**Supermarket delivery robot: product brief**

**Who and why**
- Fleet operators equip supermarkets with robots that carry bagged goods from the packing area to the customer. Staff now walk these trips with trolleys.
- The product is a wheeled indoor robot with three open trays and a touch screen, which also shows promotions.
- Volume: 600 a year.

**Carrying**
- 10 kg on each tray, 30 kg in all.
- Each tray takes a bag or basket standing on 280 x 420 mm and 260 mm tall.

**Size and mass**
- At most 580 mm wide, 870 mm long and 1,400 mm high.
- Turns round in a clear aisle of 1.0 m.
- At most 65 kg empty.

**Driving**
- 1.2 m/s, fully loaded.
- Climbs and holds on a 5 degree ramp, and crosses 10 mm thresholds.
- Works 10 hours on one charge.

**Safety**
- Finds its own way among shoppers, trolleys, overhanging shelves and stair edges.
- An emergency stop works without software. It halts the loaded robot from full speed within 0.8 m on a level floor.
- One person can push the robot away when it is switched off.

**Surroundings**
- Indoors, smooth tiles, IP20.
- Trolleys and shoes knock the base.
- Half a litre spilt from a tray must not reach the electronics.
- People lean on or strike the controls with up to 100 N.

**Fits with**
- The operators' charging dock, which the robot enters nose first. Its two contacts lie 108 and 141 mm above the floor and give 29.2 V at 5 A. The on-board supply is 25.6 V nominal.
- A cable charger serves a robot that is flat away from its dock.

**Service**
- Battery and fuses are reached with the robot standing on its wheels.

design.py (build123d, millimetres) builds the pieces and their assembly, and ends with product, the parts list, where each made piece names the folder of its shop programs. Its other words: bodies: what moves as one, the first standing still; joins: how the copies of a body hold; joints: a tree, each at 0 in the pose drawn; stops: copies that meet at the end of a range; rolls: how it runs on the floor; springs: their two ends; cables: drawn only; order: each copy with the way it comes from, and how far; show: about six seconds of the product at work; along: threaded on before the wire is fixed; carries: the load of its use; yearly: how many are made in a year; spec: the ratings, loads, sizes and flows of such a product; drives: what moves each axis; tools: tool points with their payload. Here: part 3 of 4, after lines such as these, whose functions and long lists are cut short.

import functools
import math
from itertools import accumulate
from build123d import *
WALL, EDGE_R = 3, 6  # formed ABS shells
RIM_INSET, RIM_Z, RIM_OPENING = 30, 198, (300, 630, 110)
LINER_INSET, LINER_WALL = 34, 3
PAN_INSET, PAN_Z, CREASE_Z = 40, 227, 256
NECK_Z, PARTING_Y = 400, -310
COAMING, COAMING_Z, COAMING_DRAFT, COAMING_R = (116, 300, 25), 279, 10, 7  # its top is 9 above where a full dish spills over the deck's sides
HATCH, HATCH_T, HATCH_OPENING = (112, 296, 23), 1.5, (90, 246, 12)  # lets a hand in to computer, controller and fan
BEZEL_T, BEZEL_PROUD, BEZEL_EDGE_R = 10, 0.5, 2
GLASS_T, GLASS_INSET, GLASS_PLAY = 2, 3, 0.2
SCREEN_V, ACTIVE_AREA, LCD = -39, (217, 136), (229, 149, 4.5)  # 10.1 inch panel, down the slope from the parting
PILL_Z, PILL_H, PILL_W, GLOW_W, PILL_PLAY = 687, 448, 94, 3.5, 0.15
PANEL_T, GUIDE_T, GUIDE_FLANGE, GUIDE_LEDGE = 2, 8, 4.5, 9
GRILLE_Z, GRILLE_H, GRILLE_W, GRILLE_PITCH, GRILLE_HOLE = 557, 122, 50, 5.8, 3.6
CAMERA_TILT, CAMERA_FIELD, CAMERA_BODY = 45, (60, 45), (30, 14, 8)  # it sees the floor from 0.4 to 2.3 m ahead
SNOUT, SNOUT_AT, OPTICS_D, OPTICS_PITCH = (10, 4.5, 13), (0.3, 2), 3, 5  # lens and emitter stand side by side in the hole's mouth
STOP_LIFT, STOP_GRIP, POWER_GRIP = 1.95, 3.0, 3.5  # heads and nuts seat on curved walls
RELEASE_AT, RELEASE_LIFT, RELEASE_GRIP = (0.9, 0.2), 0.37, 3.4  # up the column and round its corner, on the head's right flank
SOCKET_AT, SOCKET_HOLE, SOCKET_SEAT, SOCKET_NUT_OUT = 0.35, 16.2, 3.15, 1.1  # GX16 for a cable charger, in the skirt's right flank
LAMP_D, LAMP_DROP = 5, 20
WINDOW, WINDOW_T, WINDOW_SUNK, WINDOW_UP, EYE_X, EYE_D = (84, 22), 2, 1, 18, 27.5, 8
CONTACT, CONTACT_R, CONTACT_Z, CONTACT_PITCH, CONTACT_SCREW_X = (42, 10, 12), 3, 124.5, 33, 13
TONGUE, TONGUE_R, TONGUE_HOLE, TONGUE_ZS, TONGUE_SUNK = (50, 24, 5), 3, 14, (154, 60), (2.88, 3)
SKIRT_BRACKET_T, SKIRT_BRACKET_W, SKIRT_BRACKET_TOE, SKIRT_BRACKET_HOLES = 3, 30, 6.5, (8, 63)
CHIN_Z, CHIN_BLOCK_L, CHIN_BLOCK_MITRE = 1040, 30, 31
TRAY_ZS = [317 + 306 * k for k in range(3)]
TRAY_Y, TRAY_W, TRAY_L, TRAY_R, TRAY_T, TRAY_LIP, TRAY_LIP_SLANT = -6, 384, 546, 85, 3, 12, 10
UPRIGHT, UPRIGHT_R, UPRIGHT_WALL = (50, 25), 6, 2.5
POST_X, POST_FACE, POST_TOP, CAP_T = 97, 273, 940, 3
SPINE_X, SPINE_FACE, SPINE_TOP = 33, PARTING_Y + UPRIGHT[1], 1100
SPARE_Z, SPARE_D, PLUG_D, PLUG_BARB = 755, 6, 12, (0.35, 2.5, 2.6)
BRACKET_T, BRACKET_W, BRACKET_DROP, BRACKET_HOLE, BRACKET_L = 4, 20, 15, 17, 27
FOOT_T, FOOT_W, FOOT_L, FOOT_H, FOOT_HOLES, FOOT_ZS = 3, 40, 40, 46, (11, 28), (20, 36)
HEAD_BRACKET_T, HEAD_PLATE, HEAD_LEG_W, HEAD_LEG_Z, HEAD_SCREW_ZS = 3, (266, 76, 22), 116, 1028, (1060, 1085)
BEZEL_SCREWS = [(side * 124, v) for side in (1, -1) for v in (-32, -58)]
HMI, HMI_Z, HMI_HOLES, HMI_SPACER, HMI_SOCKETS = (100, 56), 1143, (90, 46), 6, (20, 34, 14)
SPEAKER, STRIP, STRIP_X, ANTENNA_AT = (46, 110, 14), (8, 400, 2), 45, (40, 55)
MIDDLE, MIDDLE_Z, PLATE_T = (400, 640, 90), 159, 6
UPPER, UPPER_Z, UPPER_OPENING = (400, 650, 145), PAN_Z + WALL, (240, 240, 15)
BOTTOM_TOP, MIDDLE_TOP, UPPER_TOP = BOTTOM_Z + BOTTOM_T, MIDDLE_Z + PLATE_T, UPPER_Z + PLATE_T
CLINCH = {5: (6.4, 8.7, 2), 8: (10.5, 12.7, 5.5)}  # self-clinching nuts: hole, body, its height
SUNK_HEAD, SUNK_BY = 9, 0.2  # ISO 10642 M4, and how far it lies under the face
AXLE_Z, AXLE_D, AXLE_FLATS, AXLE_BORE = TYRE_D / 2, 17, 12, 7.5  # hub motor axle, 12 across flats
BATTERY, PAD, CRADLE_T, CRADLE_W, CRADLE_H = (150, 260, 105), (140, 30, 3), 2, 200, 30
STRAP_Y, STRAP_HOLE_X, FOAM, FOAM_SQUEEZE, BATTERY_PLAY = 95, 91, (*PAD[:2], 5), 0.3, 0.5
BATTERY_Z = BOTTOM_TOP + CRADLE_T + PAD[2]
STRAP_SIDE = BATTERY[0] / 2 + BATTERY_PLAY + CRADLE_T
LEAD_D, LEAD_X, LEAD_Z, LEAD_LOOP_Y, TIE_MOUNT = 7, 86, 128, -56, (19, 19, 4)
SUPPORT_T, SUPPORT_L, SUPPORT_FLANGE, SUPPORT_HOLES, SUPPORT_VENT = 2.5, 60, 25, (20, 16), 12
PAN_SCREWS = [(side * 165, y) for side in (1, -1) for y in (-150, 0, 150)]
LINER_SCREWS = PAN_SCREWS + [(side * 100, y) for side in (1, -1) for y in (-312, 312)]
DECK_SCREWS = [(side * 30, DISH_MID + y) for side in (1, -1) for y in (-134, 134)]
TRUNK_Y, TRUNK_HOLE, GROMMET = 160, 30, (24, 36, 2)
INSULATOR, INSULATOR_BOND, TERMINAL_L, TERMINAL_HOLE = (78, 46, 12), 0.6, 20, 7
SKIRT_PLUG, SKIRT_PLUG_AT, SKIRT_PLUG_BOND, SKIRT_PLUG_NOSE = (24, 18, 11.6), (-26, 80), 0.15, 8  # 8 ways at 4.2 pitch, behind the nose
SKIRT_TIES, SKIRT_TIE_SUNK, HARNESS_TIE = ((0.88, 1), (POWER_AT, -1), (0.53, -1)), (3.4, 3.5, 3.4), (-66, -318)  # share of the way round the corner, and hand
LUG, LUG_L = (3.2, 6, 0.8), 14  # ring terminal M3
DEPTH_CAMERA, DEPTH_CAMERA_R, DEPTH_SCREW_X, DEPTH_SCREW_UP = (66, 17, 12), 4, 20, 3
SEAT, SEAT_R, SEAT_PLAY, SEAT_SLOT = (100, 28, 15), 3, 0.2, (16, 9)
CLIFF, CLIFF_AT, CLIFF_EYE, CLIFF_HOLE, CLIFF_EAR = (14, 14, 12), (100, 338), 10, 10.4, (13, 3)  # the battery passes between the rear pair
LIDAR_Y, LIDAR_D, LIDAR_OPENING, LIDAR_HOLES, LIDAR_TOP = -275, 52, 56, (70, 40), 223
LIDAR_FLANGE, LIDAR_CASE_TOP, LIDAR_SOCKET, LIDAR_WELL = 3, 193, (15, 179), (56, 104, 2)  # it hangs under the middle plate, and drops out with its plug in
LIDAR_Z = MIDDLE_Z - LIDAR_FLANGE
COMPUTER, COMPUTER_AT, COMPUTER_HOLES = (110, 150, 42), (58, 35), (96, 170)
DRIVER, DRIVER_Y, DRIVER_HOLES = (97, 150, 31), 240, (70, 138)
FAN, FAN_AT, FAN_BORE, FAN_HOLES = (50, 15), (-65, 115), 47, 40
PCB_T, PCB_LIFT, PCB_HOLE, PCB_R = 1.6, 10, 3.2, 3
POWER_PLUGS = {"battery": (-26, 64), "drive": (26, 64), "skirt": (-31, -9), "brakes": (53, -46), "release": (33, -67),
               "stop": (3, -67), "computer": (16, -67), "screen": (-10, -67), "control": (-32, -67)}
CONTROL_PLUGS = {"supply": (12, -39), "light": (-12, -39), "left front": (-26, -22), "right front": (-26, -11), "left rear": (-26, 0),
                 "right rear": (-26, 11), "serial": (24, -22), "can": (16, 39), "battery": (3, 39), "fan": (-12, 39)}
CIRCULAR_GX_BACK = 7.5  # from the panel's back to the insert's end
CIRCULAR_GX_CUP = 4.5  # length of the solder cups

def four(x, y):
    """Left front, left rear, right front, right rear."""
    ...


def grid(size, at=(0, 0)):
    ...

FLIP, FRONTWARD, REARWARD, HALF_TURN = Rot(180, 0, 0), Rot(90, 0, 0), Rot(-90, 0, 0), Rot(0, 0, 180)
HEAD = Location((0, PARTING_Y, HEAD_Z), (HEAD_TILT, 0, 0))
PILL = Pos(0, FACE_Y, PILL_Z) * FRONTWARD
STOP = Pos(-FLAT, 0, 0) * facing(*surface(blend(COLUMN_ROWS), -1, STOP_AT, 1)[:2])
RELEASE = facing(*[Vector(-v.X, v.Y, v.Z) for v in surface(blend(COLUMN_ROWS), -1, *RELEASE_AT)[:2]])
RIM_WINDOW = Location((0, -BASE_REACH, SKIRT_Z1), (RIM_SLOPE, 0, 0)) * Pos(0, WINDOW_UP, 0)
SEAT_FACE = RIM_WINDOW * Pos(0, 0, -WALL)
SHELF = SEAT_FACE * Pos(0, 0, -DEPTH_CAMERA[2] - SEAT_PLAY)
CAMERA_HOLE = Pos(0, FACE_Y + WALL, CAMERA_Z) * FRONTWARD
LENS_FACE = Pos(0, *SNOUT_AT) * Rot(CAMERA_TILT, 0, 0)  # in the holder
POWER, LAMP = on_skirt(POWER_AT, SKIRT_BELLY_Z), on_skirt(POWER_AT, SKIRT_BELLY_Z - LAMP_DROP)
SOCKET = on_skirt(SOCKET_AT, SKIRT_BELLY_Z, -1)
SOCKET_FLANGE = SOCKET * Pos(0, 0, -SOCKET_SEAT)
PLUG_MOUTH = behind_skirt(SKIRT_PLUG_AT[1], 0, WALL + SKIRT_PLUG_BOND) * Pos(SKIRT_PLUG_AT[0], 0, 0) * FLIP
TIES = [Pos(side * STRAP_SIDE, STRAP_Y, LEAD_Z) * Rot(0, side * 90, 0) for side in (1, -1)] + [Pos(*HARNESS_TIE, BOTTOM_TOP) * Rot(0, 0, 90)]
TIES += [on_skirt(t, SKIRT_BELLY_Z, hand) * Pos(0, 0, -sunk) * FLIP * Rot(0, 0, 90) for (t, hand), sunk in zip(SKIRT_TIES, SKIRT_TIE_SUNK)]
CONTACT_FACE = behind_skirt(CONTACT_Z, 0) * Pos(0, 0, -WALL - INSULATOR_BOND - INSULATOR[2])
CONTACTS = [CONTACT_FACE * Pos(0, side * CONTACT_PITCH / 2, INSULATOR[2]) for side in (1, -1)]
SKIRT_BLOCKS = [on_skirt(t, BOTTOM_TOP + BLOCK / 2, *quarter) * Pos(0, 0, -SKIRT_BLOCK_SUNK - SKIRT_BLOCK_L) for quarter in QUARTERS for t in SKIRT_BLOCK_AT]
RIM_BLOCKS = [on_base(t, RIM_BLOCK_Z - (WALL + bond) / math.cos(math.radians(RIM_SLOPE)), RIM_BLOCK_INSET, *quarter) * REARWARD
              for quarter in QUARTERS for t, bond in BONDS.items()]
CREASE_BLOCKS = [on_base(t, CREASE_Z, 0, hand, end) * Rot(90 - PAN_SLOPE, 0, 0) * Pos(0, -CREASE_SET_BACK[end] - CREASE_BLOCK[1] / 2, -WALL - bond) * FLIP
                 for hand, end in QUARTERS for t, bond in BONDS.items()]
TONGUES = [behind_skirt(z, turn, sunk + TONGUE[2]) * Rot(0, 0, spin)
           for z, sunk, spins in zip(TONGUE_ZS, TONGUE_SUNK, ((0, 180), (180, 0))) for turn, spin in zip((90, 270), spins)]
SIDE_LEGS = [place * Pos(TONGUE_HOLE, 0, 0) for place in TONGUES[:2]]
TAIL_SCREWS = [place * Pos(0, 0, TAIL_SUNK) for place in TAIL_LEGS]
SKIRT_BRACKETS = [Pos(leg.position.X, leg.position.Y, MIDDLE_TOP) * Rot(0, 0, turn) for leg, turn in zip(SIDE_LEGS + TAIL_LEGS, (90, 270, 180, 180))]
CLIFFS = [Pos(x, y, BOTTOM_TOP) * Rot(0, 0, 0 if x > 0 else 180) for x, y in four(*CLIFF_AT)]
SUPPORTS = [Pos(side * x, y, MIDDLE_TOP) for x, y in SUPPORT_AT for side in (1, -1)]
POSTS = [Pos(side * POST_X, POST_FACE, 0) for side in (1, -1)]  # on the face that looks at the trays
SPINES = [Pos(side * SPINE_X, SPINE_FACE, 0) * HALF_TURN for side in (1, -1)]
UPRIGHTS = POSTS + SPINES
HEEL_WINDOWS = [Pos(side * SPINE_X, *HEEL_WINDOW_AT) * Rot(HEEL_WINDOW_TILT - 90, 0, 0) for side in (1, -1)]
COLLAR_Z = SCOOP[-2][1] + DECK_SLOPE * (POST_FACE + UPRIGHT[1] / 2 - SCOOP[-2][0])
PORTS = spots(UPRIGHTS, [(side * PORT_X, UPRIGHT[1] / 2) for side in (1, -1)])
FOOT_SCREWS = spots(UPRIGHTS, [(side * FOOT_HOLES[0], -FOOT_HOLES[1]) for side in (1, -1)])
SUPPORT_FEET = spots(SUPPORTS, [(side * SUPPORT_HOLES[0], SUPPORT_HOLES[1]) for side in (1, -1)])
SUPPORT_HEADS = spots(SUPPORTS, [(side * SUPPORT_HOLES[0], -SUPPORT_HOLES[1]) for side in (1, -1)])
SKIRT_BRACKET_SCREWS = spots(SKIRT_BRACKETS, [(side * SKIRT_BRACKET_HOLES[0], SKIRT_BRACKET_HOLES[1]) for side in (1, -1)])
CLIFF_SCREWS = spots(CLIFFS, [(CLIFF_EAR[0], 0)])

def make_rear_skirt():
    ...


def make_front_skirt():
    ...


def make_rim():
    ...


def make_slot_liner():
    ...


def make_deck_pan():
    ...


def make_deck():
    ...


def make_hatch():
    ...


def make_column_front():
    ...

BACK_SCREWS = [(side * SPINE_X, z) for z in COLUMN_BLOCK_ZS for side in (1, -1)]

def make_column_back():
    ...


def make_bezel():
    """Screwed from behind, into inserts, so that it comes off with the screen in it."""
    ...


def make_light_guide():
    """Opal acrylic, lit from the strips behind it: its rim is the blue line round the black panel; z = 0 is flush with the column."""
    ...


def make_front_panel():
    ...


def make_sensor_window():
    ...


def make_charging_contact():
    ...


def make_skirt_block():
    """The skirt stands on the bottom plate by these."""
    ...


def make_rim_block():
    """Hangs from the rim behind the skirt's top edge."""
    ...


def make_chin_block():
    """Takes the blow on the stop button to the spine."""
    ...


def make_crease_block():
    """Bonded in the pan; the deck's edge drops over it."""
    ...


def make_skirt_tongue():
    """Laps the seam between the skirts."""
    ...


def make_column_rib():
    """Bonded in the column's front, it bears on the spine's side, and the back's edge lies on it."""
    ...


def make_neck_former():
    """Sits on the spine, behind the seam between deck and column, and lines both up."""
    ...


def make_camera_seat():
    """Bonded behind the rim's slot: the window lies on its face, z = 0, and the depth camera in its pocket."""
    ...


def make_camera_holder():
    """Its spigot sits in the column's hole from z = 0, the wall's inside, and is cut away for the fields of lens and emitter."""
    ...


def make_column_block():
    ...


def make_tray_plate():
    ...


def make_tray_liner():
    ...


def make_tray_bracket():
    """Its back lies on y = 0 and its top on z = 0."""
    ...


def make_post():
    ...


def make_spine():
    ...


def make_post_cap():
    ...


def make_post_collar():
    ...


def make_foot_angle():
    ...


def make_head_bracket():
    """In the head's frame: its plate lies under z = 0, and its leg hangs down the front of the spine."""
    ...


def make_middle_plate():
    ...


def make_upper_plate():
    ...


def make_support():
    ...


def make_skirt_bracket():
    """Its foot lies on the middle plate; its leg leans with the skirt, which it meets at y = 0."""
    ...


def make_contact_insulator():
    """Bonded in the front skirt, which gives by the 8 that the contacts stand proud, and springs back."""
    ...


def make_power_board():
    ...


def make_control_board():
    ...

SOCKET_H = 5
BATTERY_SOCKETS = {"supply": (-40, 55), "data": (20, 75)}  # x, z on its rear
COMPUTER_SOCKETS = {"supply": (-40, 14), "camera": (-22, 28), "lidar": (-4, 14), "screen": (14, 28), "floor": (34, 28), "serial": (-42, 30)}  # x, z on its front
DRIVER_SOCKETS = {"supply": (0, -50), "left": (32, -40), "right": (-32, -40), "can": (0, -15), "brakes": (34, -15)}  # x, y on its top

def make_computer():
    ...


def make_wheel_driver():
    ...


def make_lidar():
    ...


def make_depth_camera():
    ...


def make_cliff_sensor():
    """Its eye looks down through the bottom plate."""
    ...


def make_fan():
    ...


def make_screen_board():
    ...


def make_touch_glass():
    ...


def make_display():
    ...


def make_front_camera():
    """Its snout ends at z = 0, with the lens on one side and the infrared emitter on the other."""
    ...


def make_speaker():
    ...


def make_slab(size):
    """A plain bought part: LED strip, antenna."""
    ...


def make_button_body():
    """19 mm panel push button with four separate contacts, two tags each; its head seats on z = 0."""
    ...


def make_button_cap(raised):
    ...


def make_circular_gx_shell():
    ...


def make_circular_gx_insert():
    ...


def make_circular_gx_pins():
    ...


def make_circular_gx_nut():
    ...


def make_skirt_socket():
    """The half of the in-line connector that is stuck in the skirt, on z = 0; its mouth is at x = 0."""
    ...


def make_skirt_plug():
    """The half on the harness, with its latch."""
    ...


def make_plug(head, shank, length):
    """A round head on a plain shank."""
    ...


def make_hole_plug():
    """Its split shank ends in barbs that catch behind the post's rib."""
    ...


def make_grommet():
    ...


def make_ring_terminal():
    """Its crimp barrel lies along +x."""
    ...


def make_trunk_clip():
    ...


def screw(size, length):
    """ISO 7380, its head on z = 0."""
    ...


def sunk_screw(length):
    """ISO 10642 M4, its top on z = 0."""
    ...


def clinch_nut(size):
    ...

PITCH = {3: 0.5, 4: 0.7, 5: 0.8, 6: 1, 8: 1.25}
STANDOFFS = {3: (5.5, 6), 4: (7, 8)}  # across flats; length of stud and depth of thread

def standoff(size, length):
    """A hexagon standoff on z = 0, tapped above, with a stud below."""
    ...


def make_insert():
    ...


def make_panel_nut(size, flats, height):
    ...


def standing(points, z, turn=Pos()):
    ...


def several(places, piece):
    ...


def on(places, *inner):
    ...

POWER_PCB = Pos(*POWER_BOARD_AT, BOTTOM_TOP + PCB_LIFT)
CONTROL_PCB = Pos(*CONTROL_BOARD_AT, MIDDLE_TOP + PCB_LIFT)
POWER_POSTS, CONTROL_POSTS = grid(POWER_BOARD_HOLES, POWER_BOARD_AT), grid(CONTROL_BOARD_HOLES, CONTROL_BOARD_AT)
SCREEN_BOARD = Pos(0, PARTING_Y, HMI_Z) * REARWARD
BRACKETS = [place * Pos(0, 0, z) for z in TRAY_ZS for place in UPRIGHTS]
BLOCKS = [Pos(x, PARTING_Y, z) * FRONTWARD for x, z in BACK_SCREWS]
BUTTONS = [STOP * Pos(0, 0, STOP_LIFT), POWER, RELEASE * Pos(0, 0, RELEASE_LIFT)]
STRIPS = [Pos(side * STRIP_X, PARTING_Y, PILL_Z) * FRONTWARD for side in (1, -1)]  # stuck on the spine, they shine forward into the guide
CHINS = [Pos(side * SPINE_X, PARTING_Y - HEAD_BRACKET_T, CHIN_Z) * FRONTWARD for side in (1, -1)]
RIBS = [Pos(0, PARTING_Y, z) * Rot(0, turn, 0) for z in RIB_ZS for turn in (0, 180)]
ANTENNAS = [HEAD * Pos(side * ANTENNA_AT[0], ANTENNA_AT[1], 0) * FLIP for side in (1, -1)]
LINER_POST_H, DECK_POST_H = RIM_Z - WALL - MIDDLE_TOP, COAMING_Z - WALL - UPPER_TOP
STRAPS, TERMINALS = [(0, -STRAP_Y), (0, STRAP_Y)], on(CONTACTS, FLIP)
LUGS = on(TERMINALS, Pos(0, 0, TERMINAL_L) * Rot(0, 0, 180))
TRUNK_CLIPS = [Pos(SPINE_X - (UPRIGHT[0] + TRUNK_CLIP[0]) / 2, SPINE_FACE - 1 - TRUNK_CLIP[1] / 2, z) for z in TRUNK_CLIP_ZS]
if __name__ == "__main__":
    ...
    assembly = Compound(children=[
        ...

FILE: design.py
        *several(standing(four(STRAP_HOLE_X, STRAP_Y), BOTTOM_TOP + 2 * CRADLE_T), screw(4, 8)),  # Strap screw
        Pos(0, DRIVER_Y, BOTTOM_TOP) * make_wheel_driver(),  # Wheel driver-1
        *several(standing(grid(DRIVER_HOLES, (0, DRIVER_Y)), BOTTOM_TOP + 3) + standing(grid(COMPUTER_HOLES, COMPUTER_AT), MIDDLE_TOP + 3), screw(4, 8)),  # Case screw
        *several(standing(POWER_POSTS, BOTTOM_TOP) + standing(CONTROL_POSTS, MIDDLE_TOP), standoff(3, PCB_LIFT)),  # Board standoff
        POWER_PCB * make_power_board(),  # Power board-1
        CONTROL_PCB * make_control_board(),  # Control board-1
        *several(standing(POWER_POSTS, BOTTOM_TOP + PCB_LIFT + PCB_T) + standing(CONTROL_POSTS, MIDDLE_TOP + PCB_LIFT + PCB_T), screw(3, 6)),  # Board screw
        *several(CLIFFS, make_cliff_sensor()),  # Cliff sensor
        *several(standing(CLIFF_SCREWS, BOTTOM_TOP + CLIFF_EAR[1]), screw(3, 8)),  # Cliff screw
        CONTACT_FACE * make_contact_insulator(),  # Contact insulator-1
        *several(CONTACTS, make_charging_contact()),  # Charging contact
        *several(on(CONTACTS, *[Pos(side * CONTACT_SCREW_X, 0, -INSULATOR[2]) * FLIP for side in (1, -1)]), screw(3, 18)),  # Contact screw
        *several(TERMINALS, standoff(3, TERMINAL_L)),  # Terminal post
        *several(LUGS, make_ring_terminal()),  # Ring terminal
        *several(on(LUGS, Pos(0, 0, LUG[2])), screw(3, 6)),  # Terminal screw
        SHELF * make_depth_camera(),  # Depth camera-1
        *several([SEAT_FACE * Pos(side * DEPTH_SCREW_X, DEPTH_SCREW_UP, -SEAT[2]) * FLIP for side in (1, -1)], screw(3, 8)),  # Camera screw
        SEAT_FACE * make_camera_seat(),  # Camera seat-1
        Pos(0, 0, MIDDLE_Z) * make_middle_plate(),  # Middle plate-1
        *several([Pos(0, -TRUNK_Y, MIDDLE_Z), Pos(0, TRUNK_Y, MIDDLE_Z), Pos(0, -TRUNK_Y, UPPER_Z)], make_grommet()),  # Grommet
        Pos(0, LIDAR_Y, LIDAR_Z) * make_lidar(),  # Lidar-1
        *several(standing(grid(LIDAR_HOLES, (0, LIDAR_Y)), LIDAR_Z, FLIP), screw(3, 8)),  # Lidar screw
        Pos(*COMPUTER_AT, MIDDLE_TOP) * make_computer(),  # Computer-1
        Pos(*FAN_AT, MIDDLE_TOP) * make_fan(),  # Fan-1
        *several(standing(grid((FAN_HOLES, FAN_HOLES), FAN_AT), MIDDLE_TOP + FAN[1]), screw(4, 22)),  # Fan screw
        *several(SUPPORTS, make_support()),  # Support
        *several(standing(SUPPORT_HEADS, UPPER_Z - SUPPORT_T, FLIP), clinch_nut(5)),  # Support nut
        *several(standing(SUPPORT_FEET, MIDDLE_TOP + SUPPORT_T), screw(5, 10)),  # Support screw
        *several(SKIRT_BRACKETS, make_skirt_bracket()),  # Skirt bracket
        *several(standing(SKIRT_BRACKET_SCREWS, MIDDLE_TOP + SKIRT_BRACKET_T), screw(4, 8)),  # Skirt bracket screw
        make_front_skirt(),  # Front skirt-1
        HALF_TURN * make_rear_skirt(),  # Rear skirt-1
        *several(SKIRT_BLOCKS, make_skirt_block()),  # Skirt block
        *several(TONGUES, make_skirt_tongue()),  # Skirt tongue
        *several(on(SIDE_LEGS, Pos(0, 0, TONGUE[2] - SUNK_BY)), sunk_screw(10)),  # Tongue screw
        *several(TAIL_SCREWS, screw(4, 8)),  # Skirt screw
        *several(BUTTONS[:2], make_button_body()),  # Button body
        BUTTONS[0] * make_button_cap(2.5),  # Stop cap-1
        BUTTONS[1] * make_button_cap(0.3),  # Power cap-1
        *several([STOP * Pos(0, 0, -STOP_GRIP), POWER * Pos(0, 0, -POWER_GRIP)], make_panel_nut(19, 22, 3)),  # Button nut
        BUTTONS[2] * make_button_body(),  # Release body-1
        BUTTONS[2] * make_button_cap(0.3),  # Release cap-1
        RELEASE * Pos(0, 0, -RELEASE_GRIP) * make_panel_nut(19, 22, 3),  # Release nut-1
        SOCKET_FLANGE * make_circular_gx_shell(),  # Charge socket-1
        SOCKET_FLANGE * make_circular_gx_insert(),  # Socket insert-1
        SOCKET_FLANGE * make_circular_gx_pins(),  # Socket pins-1
        SOCKET_FLANGE * Pos(0, 0, SOCKET_NUT_OUT) * make_circular_gx_nut(),  # Socket nut-1
        PLUG_MOUTH * make_skirt_socket(),  # Skirt socket-1
        PLUG_MOUTH * make_skirt_plug(),  # Skirt plug-1
        LAMP * Pos(0, 0, 0.2) * make_plug(LAMP_D + 1, LAMP_D - 0.1, 12),  # Pilot lamp-1
        *several(standing(LINER_SCREWS, MIDDLE_TOP), standoff(4, LINER_POST_H)),  # Liner standoff
        make_rim(),  # Rim-1
        *several(RIM_BLOCKS, make_rim_block()),  # Rim block
        RIM_WINDOW * Pos(0, 0, -WINDOW_SUNK - WINDOW_T) * make_sensor_window(),  # Sensor window-1
        make_slot_liner(),  # Slot liner-1
        *several(standing(LINER_SCREWS, RIM_Z + LINER_WALL), screw(4, 12)),  # Liner screw
        Pos(0, 0, UPPER_Z) * make_upper_plate(),  # Upper plate-1
        *several(standing(SUPPORT_HEADS, UPPER_TOP), screw(5, 12)),  # Upper plate screw
        make_deck_pan(),  # Deck pan-1
        *several(CREASE_BLOCKS, make_crease_block()),  # Crease block
        *several(standing(PAN_SCREWS, PAN_Z, FLIP), screw(4, 10)),  # Pan screw
        *several(on(POSTS, Pos(0, 0, UPPER_TOP)), make_post()),  # Post
        *several(on(SPINES, Pos(0, 0, UPPER_TOP)), make_spine()),  # Spine
        *several(TRUNK_CLIPS, make_trunk_clip()),  # Trunk clip
        *several(standing(PORTS, UPPER_Z, FLIP), screw(6, 25)),  # Upright screw
        *several(on(UPRIGHTS, Pos(0, 0, UPPER_TOP)), make_foot_angle()),  # Foot angle
        *several(standing(FOOT_SCREWS, UPPER_TOP + FOOT_T), screw(5, 8)),  # Foot screw
        *several(on(UPRIGHTS, *[Pos(0, -FOOT_T, UPPER_TOP + z) * FRONTWARD for z in FOOT_ZS]), screw(5, 10)),  # Angle screw
        *several(standing(DECK_SCREWS, UPPER_TOP), standoff(4, DECK_POST_H)),  # Deck standoff
        Pos(0, PARTING_Y, NECK_Z) * make_neck_former(),  # Neck former-1
        make_deck(),  # Deck-1
        Pos(0, 0, COAMING_Z) * make_hatch(),  # Hatch-1
        *several(standing(DECK_SCREWS, COAMING_Z + HATCH_T), screw(4, 10)),  # Deck screw
        *several(on(POSTS, Pos(0, UPRIGHT[1] / 2, COLLAR_Z)), make_post_collar()),  # Post collar
        *several(on(POSTS, Pos(0, UPRIGHT[1] / 2, POST_TOP)), make_post_cap()),  # Post cap
        *several(on(POSTS, Pos(0, 0, SPARE_Z) * FRONTWARD), make_hole_plug()),  # Hole plug
        HEAD * make_head_bracket(),  # Head bracket-1
        *several([Pos(side * SPINE_X, PARTING_Y - HEAD_BRACKET_T, z) * FRONTWARD for side in (1, -1) for z in HEAD_SCREW_ZS], screw(5, 25)),  # Head screw
        SCREEN_BOARD * make_screen_board(),  # Screen board-1
        *several([SCREEN_BOARD * Pos(x, y, HMI_SPACER + PCB_T) for x, y in grid(HMI_HOLES)], screw(3, 12)),  # Screen board screw
        Pos(0, PARTING_Y, GRILLE_Z) * FRONTWARD * make_speaker(),  # Speaker-1
        *several([Pos(side * SPINE_X, PARTING_Y - 3, GRILLE_Z) * FRONTWARD for side in (1, -1)], screw(5, 25)),  # Speaker screw
        make_column_front(),  # Column front-1
        *several(BLOCKS, make_column_block()),  # Column block
        *several(CHINS, make_chin_block()),  # Chin block
        *several(RIBS, make_column_rib()),  # Column rib
        *several(on(BLOCKS + [HEAD * Pos(x, v) for x, v in BEZEL_SCREWS] + CHINS, FLIP), make_insert()),  # Insert
        *several([Pos(side * SPINE_X, SPINE_FACE - SUNK_BY, CHIN_Z) * REARWARD for side in (1, -1)], sunk_screw(35)),  # Chin screw
        PILL * make_light_guide(),  # Light guide-1
        PILL * Pos(0, 0, -PANEL_T) * make_front_panel(),  # Front panel-1
        *several(STRIPS, make_slab(STRIP)),  # LED strip
        CAMERA_HOLE * make_camera_holder(),  # Camera holder-1
        CAMERA_HOLE * LENS_FACE * make_front_camera(),  # Front camera-1
        make_column_back(),  # Column back-1
        *several([Pos(x, SPINE_FACE + WALL, z) * REARWARD for x, z in BACK_SCREWS], screw(4, 35)),  # Column screw
        HEAD * make_bezel(),  # Bezel-1
        *several(ANTENNAS, make_slab((50, 14, 0.8))),  # Antenna
        *several([HEAD * Pos(x, v, -HEAD_BRACKET_T) * FLIP for x, v in BEZEL_SCREWS], screw(4, 10)),  # Bezel screw
        HEAD * Pos(0, 0, BEZEL_T - GLASS_T) * make_touch_glass(),  # Touch glass-1
        HEAD * Pos(0, SCREEN_V, BEZEL_T - GLASS_T) * make_display(),  # Display-1
        *several(BRACKETS, make_tray_bracket()),  # Tray bracket
        *several(on(BRACKETS, Pos(0, -BRACKET_T, -BRACKET_DROP) * FRONTWARD), screw(5, 10)),  # Bracket screw
        *several([Pos(0, TRAY_Y, z) for z in TRAY_ZS], make_tray_plate()),  # Tray plate
        *several(on(BRACKETS, Pos(0, -BRACKET_HOLE, TRAY_T)), screw(4, 8)),  # Tray screw
        *several([Pos(0, TRAY_Y, z + TRAY_T) for z in TRAY_ZS], make_tray_liner()),  # Tray liner
    ])


# ---------------------------------------------------------------- wiring
def cable(size, colour, *corners, start="frame", carried=0, bend=3.4):
    """A cable through corners that are rounded to so many diameters. Its first points are carried by the body named; then it loops free to the frame."""
    points = [Vector(p.position if isinstance(p, Location) else p) for p in corners]
    ways = [(b - a).normalized() for a, b in zip(points, points[1:])]
    through = [(points[0], ways[0])]
    for point, before, after in zip(points[1:], ways, ways[1:]):
        reach = bend * size * math.tan(math.radians(before.get_angle(after) / 2))
        for spot, way in ((point - before * reach, before), (point + after * reach, after)):
            if (spot - through[-1][0]).dot(way) > 1:
                through.append((spot, way))
    through.append((points[-1], ways[-1]))
    if carried:
        del through[carried]
    return {"d": size, "finish": colour + " plastic",
            "through": [[start if k < carried else "frame", list(spot), list(way)] for k, (spot, way) in enumerate(through)]}


def rise(board, plug, z, shift=0):
    """From a plug on a board straight up to height z."""
    pad = (board * Pos(plug[0] + shift, plug[1], PCB_T)).position
    return [pad, (pad.X, pad.Y, z)]


def power(name, z, shift=0):
    return rise(POWER_PCB, POWER_PLUGS[name], z, shift)


def control(name, z):
    return rise(CONTROL_PCB, CONTROL_PLUGS[name], z)


def computer(name, lead):
    """From a socket of the computer straight out by lead."""
    x, z = COMPUTER_SOCKETS[name]
    return [(COMPUTER_AT[0] + x, COMPUTER_AT[1] - COMPUTER[1] / 2 - SOCKET_H - out, MIDDLE_TOP + z) for out in (0, lead)]


def driver(name, z, shift=0):
    """Down from height z into a socket of the wheel driver."""
    x, y = DRIVER_SOCKETS[name]
    return [(x + shift, DRIVER_Y + y, level) for level in (z, BOTTOM_TOP + DRIVER[2] + SOCKET_H)]


def trunk(x, y, z0, z1):
    """A lane through the grommets behind the lidar."""
    return [(x, y - TRUNK_Y, z0), (x, y - TRUNK_Y, z1)]


def spine(x, y, z0, z1):
    """A lane between the spine's uprights."""
    return [(x, PARTING_Y + y, z0), (x, PARTING_Y + y, z1)]


def battery(name, lead, up=0):
    """From a socket of the battery straight out by lead."""
    x, z = BATTERY_SOCKETS[name]
    return [(x, BATTERY[1] / 2 + SOCKET_H + out, BATTERY_Z + z + up) for out in (0, lead)]


def screen_board(side, up, out):
    """From out beside the screen board into a socket on its left (side 1) or right."""
    return [SCREEN_BOARD * Pos(side * (HMI[0] / 2 + x), -up, HMI_SPACER + HMI_SOCKETS[2] / 2) for x in (out, 0)]


def tie(n, reach, up=0):
    """Through a tie mount, from reach on one side of it to reach on the other."""
    return [TIES[n] * Pos(up, y, LEAD_X - STRAP_SIDE) for y in (reach, -reach)]


def skirt_socket(out, up, deep=0):
    """From out beside the skirt's socket into its wire end."""
    return [PLUG_MOUTH * Pos(-SKIRT_PLUG[0] - x, -up, SKIRT_PLUG[2] / 2 + deep) for x in (out, 0)]


POLES = ((3.6, "red"), (-3.6, "black"))
LEAD_LOOP = ((0, AXLE_Z), (LEAD_LOOP_Y, AXLE_Z), (LEAD_LOOP_Y, LEAD_Z), (135, LEAD_Z))  # takes the carrier's travel
PACK_Z, CLIFF_TOPS = BATTERY_Z + BATTERY_SOCKETS["supply"][1], on(CLIFFS, Pos(0, 0, CLIFF[2]))
STRIP_Y, STRIP_ZS = PARTING_Y - STRIP[2], (PILL_Z - STRIP[1] / 2, PILL_Z + STRIP[1] / 2)
CAMERA_OUT = CAMERA_HOLE * LENS_FACE * Pos(0, -CAMERA_BODY[1] / 2, -SNOUT[2] - CAMERA_BODY[2] / 2)
HARNESS_Z, HARNESS_BIGHT_X = BOTTOM_TOP + LEAD_X - STRAP_SIDE, 88
DISPLAY_OUT = HEAD * Pos(0, 25, BEZEL_T - GLASS_T - LCD[2])

# Supply rails
#   25.6 V pack, 30 Ah, with its own protection: battery lead (2 x 4 mm2), 30 A fuse, main relay; the power button works its coil.
#   25.6 V drives, 12 A rated, 30 A peak: precharged through 22 ohm, then the stop relay; drive lead (2 x 4 mm2) to the wheel driver.
#   Brake feed, 25.6 V and 0.8 A for 0.5 s, then 11.6 V and 0.36 A to hold: brake lead to the wheel driver, for its enable input and both coils.
#     One contact of the red button breaks the stop relay's coil and the precharge, the other the brake feed: no software lies between.
#     The brakes' springs then stop the loaded robot in 0.55 m from full speed, and hold it on 5 degrees (8 N m against 5.1). So does any loss of power.
#     Relay and brakes return through a watchdog, each by a transistor of its own, so the brakes' current falls through its 37 V clamp alone.
#     It needs pulses from the control board. These end at a stop until the screen is touched,
#     and don't start while the drive rail stays live with the button in (a welded relay).
#   25.6 V hand release, 0.8 A, behind a 2 A fuse ahead of the main relay: while the button on the head's flank is held, it drops the stop relay
#     and opens both brakes, with the robot on, stopped or switched off. It then rolls with about 15 N. The controller shuts down at 5% charge,
#     which leaves more than an hour of this; with the pack cut off, the cable charger feeds it.
#   12 V, 3 A, from a synchronous converter on the power board, behind a 5 A fuse: computer, which feeds the lidar and both cameras.
#   12 V, 3 A, from a second one: screen board, pilot lamp, the brakes' holding current, and control board, with light and fan.
#   5 V and 3.3 V, 0.1 A, from regulators on the control board: cliff sensors; controller, inertial sensor and CAN.
#   29.2 V charge, 5 A: contacts or charge socket, skirt harness, a blocking diode each (so both are dead until fed), fuse, pack.
#     The lidar finds the dock by its shape. The control board reads the charger's voltage, by a low divider from the contacts and a high one
#     from the socket: on the dock it drives only to leave it, and on the cable not at all.
#   Ground is tied to the chassis by one plated hole of the power board, through its brass standoff.
# Run time: 41 W at 12 V take 44 W from the pack and the relays 2; driving loaded at full speed adds 26. 95% of 768 Wh last 10.1 h of that.
# Loads
#   Hub motors with Hall sensors, encoders and brakes: the wheel driver, by one lead each through the hollow axle.
#   Wheel driver, and the pack's charge, current and temperature: CAN to the control board. Control board: serial line from the computer.
#   Lidar: Ethernet and supply from the computer. Depth camera (overhangs) and front camera (floor): USB. Screen board: Ethernet from the computer.
#   Cliff sensors, fan and LED strips: the control board. Display, speaker and antennas: the screen board.
#   Stop and release buttons: the power board. Power button and pilot lamp: the power board, by the skirt harness.
CABLES = [
    *[cable(4, colour, *battery("supply", 22, x), (-100, 157, PACK_Z + x), (-100, -150, PACK_Z + x), *power("battery", PACK_Z + x, x)[::-1]) for x, colour in POLES],
    cable(3, "green", *battery("data", 18), (7, TRUNK_Y - 5, 140), (7, TRUNK_Y - 5, 194), (-25, 90, 194), *control("battery", 194)[::-1]),
    *[cable(4, colour, *power("drive", 141 - x, x), (90 + x, -150, 141 - x), (90 + x, 145, 141 - x), *driver("supply", 141 - x, x)) for x, colour in POLES],
    cable(3, "yellow", *power("brakes", 105), (53, -160, 105), (100, -140, 105), (100, 140, 105), (62, 160, 105), (62, 225, 105), *driver("brakes", 105)),
    *[cable(LEAD_D, "black", (side * 150, 0, AXLE_Z), *[(side * LEAD_X, y, z) for y, z in LEAD_LOOP], *driver(name, LEAD_Z), start=name + " carrier", carried=5, bend=3.9)
      for side, name in ((1, "left"), (-1, "right"))],
    # The skirt harness has a bight that lets the front skirt out by 200; its plug then lies in the open behind the nose, and is pulled from above
    cable(LEAD_D, "grey", *power("skirt", 93), *[(-105, HARNESS_TIE[1], z) for z in (93, HARNESS_Z)], (HARNESS_BIGHT_X, HARNESS_TIE[1], HARNESS_Z),
          *[PLUG_MOUTH * Pos(x, 0, SKIRT_PLUG[2] / 2) for x in (HARNESS_BIGHT_X - SKIRT_PLUG_AT[0], SKIRT_PLUG_NOSE)]),

    # The skirt's own leads stay in it, ahead of the cliff sensors' leads
    *[cable(3, colour, place * Pos(LUG_L, 0, 2.1), place * Pos(out - SKIRT_PLUG_AT[0] + SKIRT_PLUG[0], 0, 2.1), *skirt_socket(out, up))
      for place, (_, colour), out, up in zip(LUGS, POLES, (18, 13), (3.2, 6.4))],
    cable(4, "grey", POWER * Pos(0, 0, -37), POWER * Pos(0, 0, -52), (128, -313, 142), (124, -357, 142), *tie(3, -23, -1.2), (40, -348, 125),
          (-78, -348, 125), *skirt_socket(28, -0.6, 2)),
    cable(2, "grey", LAMP * Pos(0, 0, -11.8), LAMP * Pos(0, 0, -22), *tie(3, -20, 2.2), (40, -348, 120), (-74, -346, 120), *skirt_socket(24, -0.6, -2)),
    cable(5, "black", SOCKET_FLANGE * Pos(0, 0, -CIRCULAR_GX_BACK - CIRCULAR_GX_CUP), SOCKET * Pos(0, 0, -42), *tie(5, 18), *tie(4, 18),
          *skirt_socket(42, -5.6, 2)),
    # These lie low, and the depth camera's to one side, so that the lidar can drop between them
    cable(4, "yellow", *power("stop", 80), *trunk(0, 0, 80, 251), *spine(0, 14, 251, 1091), STOP * Pos(0, 0, STOP_LIFT - 37)),
    cable(4.5, "yellow", *power("release", 85), *trunk(1.5, -6, 85, 245), *spine(-4.3, 13.5, 245, 1092), (-5, -330, 1092), (-45, -332, 1116),
          *[BUTTONS[2] * Pos(0, 0, z) for z in (-62, -37)]),
    cable(4, "red", *power("screen", 85), *trunk(-4, -6, 85, 251), *spine(-4, 20, 251, 1109), (-85, -290, 1106), *screen_board(-1, -8, 35)),
    cable(4, "red", *power("computer", 80), *trunk(4, 6, 80, 182), *computer("supply", 30)[::-1]),
    cable(4, "grey", *power("control", 80), *trunk(-4, 6, 80, 204), (-22, -118, 204), *control("supply", 204)[::-1]),
    cable(4, "black", SHELF, SHELF * Pos(0, 0, -20), (50, -322, 149), (50, -225, 149), *trunk(8.5, 0, 138, 193), (14, -110, 193), *computer("camera", 25)[::-1]),
    *[cable(2.5, "white", top, Pos(0, 0, 138) * top, (side * 44, -235, 188), (-12 + 2 * side, -195, 188), (-14 + 2 * side, -108, 188 + 2 * side),
            (10 * side - 115, -80, 196 + 2 * side), *control(name + " front", 200 + 3 * side)[::-1]) for top, side, name in zip(CLIFF_TOPS[::2], (1, -1), ("left", "right"))],
    *[cable(2.5, "white", top, Pos(0, 0, 138) * top, (side * 20, 275, 186), (-20 + 2 * side, 190, 186 + 2 * side),
            (-104 - 2 * side, 165, 190 + 2 * side), (-104 - 2 * side, 40, 198 + 3 * side), *control(name + " rear", 198 + 3 * side)[::-1])
      for top, side, name in zip(CLIFF_TOPS[1::2], (1, -1), ("left", "right"))],
    # The lidar's lead goes down the well behind its plug, and hangs in a bight that lets it drop clear of the plate
    cable(4.5, "blue", *[(LIDAR_SOCKET[0], y, LIDAR_SOCKET[1]) for y in (LIDAR_Y + LIDAR_D / 2 + 1 + SOCKET_H, -207)], (LIDAR_SOCKET[0], -207, 105),
          *trunk(6.5, -7, 105, 201), (19, -122, 200), *computer("lidar", 18)[::-1]),
    cable(4.5, "blue", *computer("screen", 30), (14, -112, 206), *trunk(6, 3, 206, 251), *spine(4, 20, 251, 1113), (90, -290, 1104), *screen_board(1, -6, 40)),
    cable(3, "black", CAMERA_OUT, *spine(0.3, 7, 958, 245), *trunk(8, -4, 245, 215), (19, -138, 215), *computer("floor", 45)[::-1]),
    cable(3, "grey", *computer("serial", 16), (-12, -61, 198), *control("serial", 200)[::-1]),
    cable(4, "green", *control("can", 200), (-25, 100, 200), (0, TRUNK_Y, 200), (0, TRUNK_Y, 148), (0, 200, 148), *driver("can", 122)),
    cable(2.5, "black", *control("fan", 194), (-80, 45, 194), (FAN_AT[0], 72, MIDDLE_TOP + 8), (FAN_AT[0], FAN_AT[1] - FAN[0] / 2, MIDDLE_TOP + 8)),
    cable(3, "white", *control("light", 211), (-30, -112, 211), *trunk(-7, 1, 211, 241), *spine(-4.5, 7, 241, 442), (-4.5, -316, 462),
          (-STRIP_X, -314, 468), (-STRIP_X, STRIP_Y, STRIP_ZS[0])),
    cable(3, "white", *[(side * STRIP_X, STRIP_Y, z) for side, z in ((-1, STRIP_ZS[1]), (-1, 922), (1, 922), (1, STRIP_ZS[1]))]),
    cable(2.5, "black", (5, -317, GRILLE_Z + SPEAKER[1] / 2), (5, -317, 625), *spine(5, 7, 650, 1106), (100, -303, 1106), *screen_board(1, 9, 50)),
    # The display's lead has a loop of 100 to spare; it is plugged from behind once the bezel is down, as are the antennas
    cable(4, "black", DISPLAY_OUT, DISPLAY_OUT * Pos(0, 0, -20), (-100, -285, 1195), *screen_board(-1, 8, 50)),
    *[cable(1.2, "black", place * Pos(0, 0, 0.8), place * Pos(0, 0, 10), (place.position.X, -303, 1182), (place.position.X, -303, HMI_Z + HMI[1] / 2)) for place in ANTENNAS],
]


# ---------------------------------------------------------------- product
def c(name, *numbers):
    """Copies of a piece by number."""
    return [f"{name}-{n}" for n in numbers or (1,)]


def first(name, count, start=1):
    return c(name, *range(start, start + count))


def put(copies, way, travel, **more):
    return {"put": copies, "from": list(way), "travel": travel, **more}


def pairs(a, b, kind):
    """Joins the copies of a, in equal shares, to those of b."""
    return [[copy, b[k * len(b) // len(a)], kind] for k, copy in enumerate(a)]


def made(name, material, finish, **more):
    return {name: {"folder": name.lower().replace(" ", "_"), "material": material, "finish": finish, **more}}


def bought(name, what, material, finish, grams, **more):
    return {name: {"bought": what, "material": material, "finish": finish, "grams": grams, **more}}


def thread(male, size, z0, z1, x=0, y=0, pitch=None):
    return {"male": male, "d": size, "pitch": pitch or PITCH[size], "from": [x, y, z0], "to": [x, y, z1]}


def hexagon(name, size, length, grams):
    flats, shank = STANDOFFS[size]
    return bought(name, f"male-female hexagon standoff M{size} x {length} + {shank}, {flats} across flats, brass", "brass", "brass", grams,
                  threads=[thread(True, size, -1.5 * PITCH[size], -shank), thread(False, size, length, length - shank)])


def axis(place):
    """The way that a place's z points."""
    return tuple(place.z_axis.direction)


UP, DOWN, FORE, AFT, LEFT, RIGHT = (0, 0, 1), (0, 0, -1), (0, -1, 0), (0, 1, 0), (1, 0, 0), (-1, 0, 0)
STEEL, SHEET, ALUMINIUM, PLATE = "mild steel S235", "steel DC01", "aluminium 6061-T6", "aluminium 5052-H32"
WHITE, BLACK, ZINC = "#f4f5f7 plastic", "black plastic", "zinc steel"
HUB = "servo hub motor, 140 mm tyre, 24 V 150 W, 8.5 N m, Hall sensors, 4096 count encoder and spring-applied brake 4 N m 9 W that holds from 8 V, IP65"
CASTOR = "swivel castor 100 high on a 77 x 67 plate, polyurethane wheel 75 x 25, 75 kg"
BUTTON = "panel push button 19 mm, latching, 2 NO + 2 NC on 8 tags, 5 A"
RELEASE_BUTTON = "panel push button 19 mm, momentary, 2 NO + 2 NC on 8 tags, 5 A"
GX16 = "GX aviation connector, 16 mm panel socket, 2 pins, 125 V, 7 A"
IN_LINE = "wire-to-wire connector, 8 ways at 4.2 mm pitch, keyed and latching, 9 A a way"
SCREEN = "10.1 inch touch screen 1280 x 800 with bonded cover glass, 3 W"
HANDS = (("left", 1), ("right", 2))
SKIRTS = c("Front skirt") + c("Rear skirt")
CORNERS = ("left front", "left rear", "right front", "right rear")
# Screws into metal have a threadlocking patch, but for those that carry current or ground; those that bear on ABS alone take 0.4 N m
SCREWS = {"M3x6": ["Board", "Terminal"], "M3x8": ["Lidar", "Camera", "Cliff"], "M3x12": ["Screen board"], "M3x18": ["Contact"], "M4x6": ["Cradle"],
          "M4x8": ["Strap", "Case", "Tray", "Skirt", "Skirt bracket"], "M4x10": ["Pan", "Deck", "Bezel"], "M4x12": ["Liner"],
          "M4x22": ["Fan"], "M4x35": ["Column"], "M5x8": ["Foot"], "M5x10": ["Support", "Angle", "Bracket", "Bridge"],
          "M5x12": ["Upper plate"], "M5x25": ["Head", "Speaker", "Cover"], "M6x16": ["Rod"], "M6x25": ["Clamp", "Upright"], "M8x12": ["Castor"]}

SCREW_FINISHES = {"Bracket": "blackened steel", "Liner": "blackened steel", "Pan": "blackened steel"}


def stator_side(n):
    return c("Hub stator", n) + c("Hub encoder", n) + c("Hub brake", n) + c("Hub winding", 2 * n - 1, 2 * n) + c("Hub bearing inner", 2 * n - 1, 2 * n)


def rotor_side(n):
    return [f"{name}-{n}" for name in ("Hub drum", "Hub cover", "Hub magnets", "Hub seal", "Encoder magnet", "Brake disc", "Tyre")] + c("Hub bearing outer", 2 * n - 1, 2 * n)


def carrier(hand, n):
    """Built aside, lowered between its cheeks and pinned from the inside."""
    return [{"group": hand + " drive", "steps": [
        {"put": c("Wheel carrier", n)}, put(c("Bush", 2 * n - 1), LEFT, 20), put(c("Bush", 2 * n), RIGHT, 20),
        put(stator_side(n) + rotor_side(n), UP, 60), put(c("Axle clamp", n), UP, 30), put(first("Clamp screw", 2, 2 * n - 1), UP, 30)]},
        put([f"@{hand} drive"], UP, 170), put(c("Pivot pin", n), (RIGHT, LEFT)[n - 1], 70), put(first("Pin screw", 2, 2 * n - 1), FORE, 15)]


def each(name, places, travel, start=1, turn=Pos()):
    """Puts each copy from the way that its place's z points, after a turn."""
    return [put(c(name, n), axis(place * turn), travel) for n, place in enumerate(places, start)]


def button(kind, n, cap, place):
    return [put(c(kind + " body", n) + c(cap), axis(place), 45), put(c(kind + " nut", n), axis(place * FLIP), 40)]


def skirt_fittings(k):
    """What is bonded into the front (0) or rear (1) skirt."""
    return each("Skirt block", SKIRT_BLOCKS[4 * k:4 * k + 4], 20, 4 * k + 1, FLIP) + each("Skirt tongue", TONGUES[2 * k:2 * k + 2], 10, 2 * k + 1, FLIP)


def tray(k):
    steps = []
    for start, way in ((4 * k + 1, FORE), (4 * k + 3, AFT)):
        steps += [put(first("Tray bracket", 2, start), axis(HEEL_WINDOWS[0]) if start == 3 else way, 40), put(first("Bracket screw", 2, start), way, 20)]
    return steps + [{"put": c("Tray plate", k + 1), "path": [[0, 0, 10], [500, 0, 0]]}, put(first("Tray screw", 4, 4 * k + 1), UP, 15),
                    {"put": c("Tray liner", k + 1), "path": [[0, 0, 20], [500, 0, 0]]}]


ORDER = [
    {"put": c("Bottom plate")},
    put(first("Bump pad", 4), UP, 10), put(first("Cliff sensor", 4), UP, 10), put(first("Cliff screw", 4), UP, 15),
    *[{"group": f"cheek {n}", "steps": [{"put": c("Pivot cheek", n)}, put(c("Cheek dowel", n), DOWN, 15)]} for n in range(1, 5)],
    *[put([f"@cheek {n}"], UP, 20) for n in range(1, 5)], put(first("Pillar", 4), UP, 50), put(first("Rod screw", 12), DOWN, 25),
    *[step for hand in HANDS for step in carrier(*hand)],
    put(c("Battery cradle"), UP, 140), put(first("Battery pad", 2), UP, 40), put(c("Battery"), UP, 140),
    put(c("Cradle end"), AFT, 20), put(first("Cradle screw", 2), UP, 15),
    *[{"group": f"strap {n}", "steps": [{"put": c("Battery strap", n)}, put(c("Strap pad", n), DOWN, 120)]} for n in (1, 2)],
    *[put([f"@strap {n}"], UP, 130) for n in (1, 2)], put(first("Strap screw", 4), UP, 15), *each("Tie mount", TIES[:3], 10),
    put(c("Wheel driver"), UP, 130), put(first("Case screw", 4), UP, 15),
    put(first("Board standoff", 4), UP, 15), put(c("Power board"), UP, 130), put(first("Board screw", 4), UP, 15),
    *[{"group": f"bridge {n}", "steps": [{"put": c("Castor bridge", n)}, put(first("Bridge nut", 4, 4 * n - 3), UP, 10)]} for n in range(1, 5)],
    {"group": "middle", "steps": [{"put": c("Middle plate")}, put(c("Lidar"), DOWN, 70), put(first("Lidar screw", 4), DOWN, 15),
                                  *[put([f"@bridge {n}"], DOWN, 20) for n in range(1, 5)], put(first("Bridge screw", 16), DOWN, 15)]},
    put(["@middle"], UP, 80), put(first("Rod screw", 8, 13), UP, 25), put(first("Grommet", 2), UP, 15),
    put(first("Wheel spring", 2), UP, 90), put(first("Spring cover", 2), UP, 25), put(first("Cover screw", 4), UP, 30),
    *[put(c("Castor plate", n) + c("Castor fork", n) + c("Castor wheel", n), DOWN, 80) for n in range(1, 5)], put(first("Castor screw", 16), DOWN, 20),
    put(first("Skirt bracket", 4), UP, 25), put(first("Skirt bracket screw", 8), UP, 15),
    put(c("Computer") + c("Fan"), UP, 40), put(first("Case screw", 4, 5) + first("Fan screw", 4), UP, 30),
    put(first("Board standoff", 4, 5), UP, 15), put(c("Control board"), UP, 50), put(first("Board screw", 4, 5), UP, 15),
    *[{"group": f"support {n}", "steps": [{"put": c("Support", n)}, put(first("Support nut", 2, 2 * n - 1), DOWN, 10)]} for n in range(1, 5)],
    *[put([f"@support {n}"], UP, 60) for n in range(1, 5)], put(first("Support screw", 8), UP, 15), put(first("Liner standoff", len(LINER_SCREWS)), UP, 15),
    {"group": "window", "steps": [{"put": c("Camera seat")}, put(c("Depth camera"), axis(SHELF), 20), put(first("Camera screw", 2), axis(SHELF * FLIP), 12),
                                  put(c("Sensor window"), axis(SHELF), 10)]},
    {"group": "rim", "steps": [{"put": c("Rim")}, put(["@window"], axis(SHELF * FLIP), 15), put(first("Rim block", len(RIM_BLOCKS)), DOWN, 30)]},
    put(["@rim"], UP, 70), put(c("Slot liner"), UP, 50), put(first("Liner screw", len(LINER_SCREWS)), UP, 20),
    {"group": "pan", "steps": [{"put": c("Deck pan")}, put(first("Crease block", len(CREASE_BLOCKS)), UP, 20)]},
    {"group": "upper frame", "steps": [
        {"put": c("Upper plate")}, put(c("Grommet", 3), UP, 15), put(["@pan"], DOWN, 40), put(first("Pan screw", 6), DOWN, 15),
        put(first("Post", 2) + first("Spine", 2), UP, 40), put(first("Upright screw", 8), DOWN, 35), put(first("Foot angle", 4), UP, 40),
        put(first("Foot screw", 8), UP, 15), put(first("Angle screw", 4), FORE, 15), put(first("Angle screw", 4, 5), AFT, 15), put(first("Deck standoff", 4), UP, 15),
        put(first("Trunk clip", 3), FORE, 30), put(c("Neck former"), FORE, 40)]},
    put(["@upper frame"], UP, 60), put(first("Upper plate screw", 8), UP, 20),
    put(c("Deck"), UP, 880), put(c("Hatch"), UP, 20), put(first("Deck screw", 4), UP, 15),
    put(first("Post collar", 2), UP, 680), put(first("Post cap", 2), UP, 15), put(first("Hole plug", 2), FORE, 15),
    {"group": "head frame", "steps": [{"put": c("Head bracket")}, put(c("Screen board"), AFT, 30), put(first("Screen board screw", 4), AFT, 15)]},
    put(["@head frame"], UP, 80), put(first("Head screw", 4), FORE, 35), put(c("Speaker"), FORE, 30), put(first("Speaker screw", 2), FORE, 35),
    put(first("LED strip", 2), FORE, 10),
    {"group": "camera", "steps": [{"put": c("Camera holder")}, put(c("Front camera"), axis(CAMERA_HOLE * LENS_FACE * FLIP), 25)]},
    {"group": "column front", "steps": [
        {"put": c("Column front")}, put(c("Light guide"), AFT, 40), put(c("Front panel"), FORE, 15), put(first("Column rib", 4), AFT, 40),
        put(first("Column block", 4) + first("Chin block", 2), AFT, 30), put(first("Insert", 4) + first("Insert", 2, 9), AFT, 10),
        put(["@camera"], AFT, 30), *button("Button", 1, "Stop cap", STOP), *button("Release", 1, "Release cap", RELEASE)]},
    put(["@column front"], FORE, 120), put(first("Chin screw", 2), AFT, 45),
    {"group": "bezel", "steps": [{"put": c("Bezel")}, put(first("Insert", 4, 5) + first("Antenna", 2), axis(HEAD * FLIP), 10),
                                 put(c("Touch glass") + c("Display"), axis(HEAD), 20)]},
    put(["@bezel"], axis(HEAD), 30), put(first("Bezel screw", 4), axis(HEAD * FLIP), 20),
    put(c("Column back"), AFT, 80), put(first("Column screw", 4), AFT, 45),
    {"group": "contacts", "steps": [
        {"put": c("Contact insulator")}, put(first("Charging contact", 2), axis(CONTACT_FACE), 20), put(first("Contact screw", 4), axis(TERMINALS[0]), 25),
        put(first("Terminal post", 2), axis(TERMINALS[0]), 25), put(first("Ring terminal", 2), axis(TERMINALS[0]), 10),
        put(first("Terminal screw", 2), axis(TERMINALS[0]), 10)]},
    # The skirts come off with the robot on its wheels. Two screws in the tail free the rear one, for the pack's plug and the driver;
    # it uncovers the two that hold the front one, for fuses, power board and lidar. The harness is plugged in with the front one 200 short of home
    {"group": "front skirt", "steps": [{"put": c("Front skirt")}, *skirt_fittings(0), put(["@contacts"], axis(TERMINALS[0]), 25),
                                       *button("Button", 2, "Power cap", POWER), put(c("Pilot lamp"), axis(LAMP), 20),
                                       put(c("Charge socket") + c("Socket insert") + c("Socket pins"), axis(SOCKET * FLIP), 20),
                                       put(c("Socket nut"), axis(SOCKET), 15),
                                       put(c("Skirt socket") + c("Skirt plug"), axis(PLUG_MOUTH), 20), *each("Tie mount", TIES[3:], 10, 4)]},
    {"group": "rear skirt", "steps": [{"put": c("Rear skirt")}, *skirt_fittings(1)]},
    put(["@front skirt"], FORE, 420), *each("Tongue screw", SIDE_LEGS, 15), put(["@rear skirt"], AFT, 420), *each("Skirt screw", TAIL_SCREWS, 15),
    *tray(0), *tray(1), *tray(2),
]

product = {
    "name": "Three-tray supermarket delivery robot",
    "yearly": 600,
    "pieces": {
        **made("Front skirt", "ABS", WHITE), **made("Rear skirt", "ABS", WHITE),
        **made("Rim", "ABS", "#a9acb4 paint"), **made("Slot liner", "ABS", BLACK),
        **made("Deck pan", "ABS", WHITE), **made("Deck", "ABS", WHITE), **made("Hatch", PLATE, "#f4f5f7 paint"),
        **made("Column front", "ABS", WHITE), **made("Column back", "ABS", WHITE), **made("Bezel", "ABS", WHITE),
        **made("Light guide", "acrylic", "#2420e6 plastic"), **made("Front panel", "acrylic", BLACK), **made("Sensor window", "acrylic", BLACK),
        **made("Camera seat", "ABS", BLACK), **made("Camera holder", "PA12", BLACK),
        **made("Rim block", "ABS", WHITE), **made("Crease block", "ABS", WHITE), **made("Chin block", "ABS", WHITE),
        **made("Skirt tongue", "ABS", WHITE), **made("Column rib", "ABS", WHITE), **made("Neck former", "ABS", WHITE),
        **made("Skirt block", "ABS", WHITE), **made("Column block", "ABS", WHITE), **made("Post cap", "ABS", WHITE), **made("Post collar", "ABS", WHITE),
        **made("Charging contact", "brass C360", "nickel"), **made("Contact insulator", "ABS", BLACK),
        **made("Tray plate", PLATE, "#96989a paint"), **made("Tray liner", "ABS", "#64809f plastic"), **made("Tray bracket", STEEL, "black paint"),
        **made("Post", "aluminium 6063-T6", "#f4f5f7 paint"), **made("Spine", "aluminium 6063-T6", "aluminium"),
        **made("Foot angle", STEEL, ZINC), **made("Head bracket", STEEL, ZINC), **made("Skirt bracket", STEEL, ZINC), **made("Support", STEEL, ZINC),
        **made("Bottom plate", STEEL, "black paint"), **made("Middle plate", PLATE, "aluminium"), **made("Upper plate", PLATE, "aluminium"),
        **made("Castor bridge", STEEL, ZINC), **made("Battery cradle", SHEET, ZINC), **made("Cradle end", SHEET, ZINC), **made("Battery strap", SHEET, ZINC),
        **made("Battery pad", "rubber EPDM", "black rubber"), **made("Strap pad", "foam", "black"), **made("Bump pad", "rubber NR", "black rubber"),
        **made("Pillar", ALUMINIUM, "aluminium"), **made("Pivot cheek", ALUMINIUM, "aluminium"),
        **made("Wheel carrier", ALUMINIUM, "aluminium"), **made("Axle clamp", ALUMINIUM, "aluminium"),
        **made("Wheel spring", "spring steel", "blackened steel"), **made("Spring cover", STEEL, ZINC),
        **made("Power board", "FR4", "green"), **made("Control board", "FR4", "green"),
        **bought("Hub stator", HUB, "steel", "steel", 940), **bought("Hub winding", HUB, "copper", "copper", 110),
        **bought("Hub encoder", HUB, "FR4", "green", 8), **bought("Encoder magnet", HUB, "ferrite", "black", 8),
        **bought("Hub bearing inner", HUB, "bearing steel", "steel", 16), **bought("Hub bearing outer", HUB, "bearing steel", "steel", 23),
        **bought("Hub seal", HUB, "rubber NBR", "black rubber", 3), **bought("Hub magnets", HUB, "neodymium", "nickel", 160),
        **bought("Hub drum", HUB, "steel", "aluminium", 630), **bought("Hub cover", HUB, "aluminium", "aluminium", 130),
        **bought("Hub brake", HUB, "steel", "blackened steel", 400), **bought("Brake disc", HUB, "aluminium", "aluminium", 25),
        **bought("Tyre", HUB, "rubber", "black rubber", 190),
        **bought("Castor plate", CASTOR, ZINC, ZINC, 153), **bought("Castor fork", CASTOR, ZINC, ZINC, 194), **bought("Castor wheel", CASTOR, "polyurethane", "grey", 87),
        **bought("Bush", "flanged plain bush 12 x 14 x 12, flange 20, plastic", "acetal (POM)", "grey plastic", 1),
        **bought("Battery", "LiFePO4 battery pack 25.6 V 30 Ah, eight prismatic cells, with protection board (BMS), thermistor and CAN charge gauge",
                 "plastic", "#2a8fc9 plastic", 6300),
        **bought("Wheel driver", "two-channel servo driver 24 V, 15 A rated and 30 A peak a channel, CAN, enable input 9 to 30 V, wired through to two brake outputs",
                 "aluminium", "black paint", 450),
        **bought("Computer", "fanless navigation computer 12 V 15 W, serial port at LVTTL level", "aluminium", "dark grey paint", 700),
        **bought("Lidar", "2D lidar 905 nm, 270 degrees, 25 m, 12 V 3 W", "plastic", BLACK, 170),
        **bought("Depth camera", "stereo depth camera, USB, 5 V 2 W", "aluminium", "black paint", 30,
                 threads=[thread(False, 3, 0, 7, side * DEPTH_SCREW_X, DEPTH_SCREW_UP) for side in (1, -1)]),
        **bought("Cliff sensor", "infrared cliff sensor, 60 mm, 5 V 15 mA", "plastic", BLACK, 3),
        **bought("Front camera", "time-of-flight depth camera module, lens and emitter in one snout, 60 x 45 degrees, 4 m, USB, 5 V 1 W", "plastic", BLACK, 8),
        **bought("Fan", "axial fan 50 x 50 x 15, 12 V 1.4 W, 21 m3/h", "pbt, glass-filled", BLACK, 31),
        **bought("Screen board", "Android display board with Wi-Fi and audio amplifier, 12 V 6 W", "FR4", "green", 70),
        **bought("Touch glass", SCREEN, "glass", "#16181c plastic", 130), **bought("Display", SCREEN, "plastic", "#6483a3 plastic", 380),
        **bought("Speaker", "box loudspeaker 110 x 46 x 14, 4 ohm 5 W", "plastic", BLACK, 60),
        **bought("LED strip", "self-adhesive RGB LED strip 8 x 400, 12 V 2 W", "FR4", "white", 8),
        **bought("Antenna", "self-adhesive Wi-Fi antenna 50 x 14", "FR4", BLACK, 1),
        **bought("Button body", BUTTON, "stainless steel 304", "stainless steel", 22, threads=[thread(True, 19, 0, -16, pitch=1)]),
        **bought("Button nut", BUTTON, "nickel brass", "nickel", 4, threads=[thread(False, 19, 0, -3, pitch=1)]),
        **bought("Stop cap", BUTTON, "plastic", "#c8282e plastic", 2), **bought("Power cap", BUTTON, "plastic", WHITE, 1),
        **bought("Release body", RELEASE_BUTTON, "stainless steel 304", "stainless steel", 22, threads=[thread(True, 19, 0, -16, pitch=1)]),
        **bought("Release nut", RELEASE_BUTTON, "nickel brass", "nickel", 4, threads=[thread(False, 19, 0, -3, pitch=1)]),
        **bought("Release cap", RELEASE_BUTTON, "plastic", WHITE, 1),
        **bought("Charge socket", GX16, "zinc alloy, nickel plated", "nickel", 9.6, threads=[thread(True, 16, 0, 11.5, pitch=1)]),
        **bought("Socket insert", GX16, "phenolic", BLACK, 1.2), **bought("Socket pins", GX16, "brass, silver plated", "brass", 0.91),
        **bought("Socket nut", GX16, "brass, nickel plated", "nickel", 1.4, threads=[thread(False, 16, 2, 4, pitch=1)]),
        **bought("Skirt socket", IN_LINE, "PA6", WHITE, 5), **bought("Skirt plug", IN_LINE, "PA6", WHITE, 4),
        **bought("Pilot lamp", "LED pilot lamp 5 mm, 2 V 10 mA, smoked lens", "plastic", BLACK, 1),
        **bought("Hole plug", "push-in hole plug 6 mm, 12 mm head", "LDPE", "#a6a6a8 plastic", 0.3),
        **bought("Grommet", "rubber grommet for a 30 mm hole, 30 x 24, 6 mm panel", "rubber", "black rubber", 5),
        **bought("Ring terminal", "crimp ring terminal M3, 1.5 mm2", "copper", "tin", 1),
        **bought("Tie mount", "self-adhesive tie mount 19 x 19 with a 4.8 mm cable tie", "PA6", BLACK, 2),
        **bought("Trunk clip", "self-adhesive latching cable clip 16 x 22", "PA6", BLACK, 1),
        **hexagon("Terminal post", 3, TERMINAL_L, 3), **hexagon("Board standoff", 3, PCB_LIFT, 2), **hexagon("Liner standoff", 4, LINER_POST_H, 11),
        **hexagon("Deck standoff", 4, DECK_POST_H, 14),
        **bought("Bridge nut", "self-clinching nut M8", ZINC, ZINC, 4, threads=[thread(False, 8, CLINCH[8][2], -0.9)]),
        **{f"{use} screw": {"bought": f"ISO7380 {size}", **({"finish": SCREW_FINISHES[use]} if use in SCREW_FINISHES else {})}
           for size, uses in SCREWS.items() for use in uses},
        "Insert": {"bought": "INSERT M4x6"}, "Support nut": {"bought": "CLINCH M5"}, "Tongue screw": {"bought": "ISO10642 M4x10"},
        "Chin screw": {"bought": "ISO10642 M4x35"},
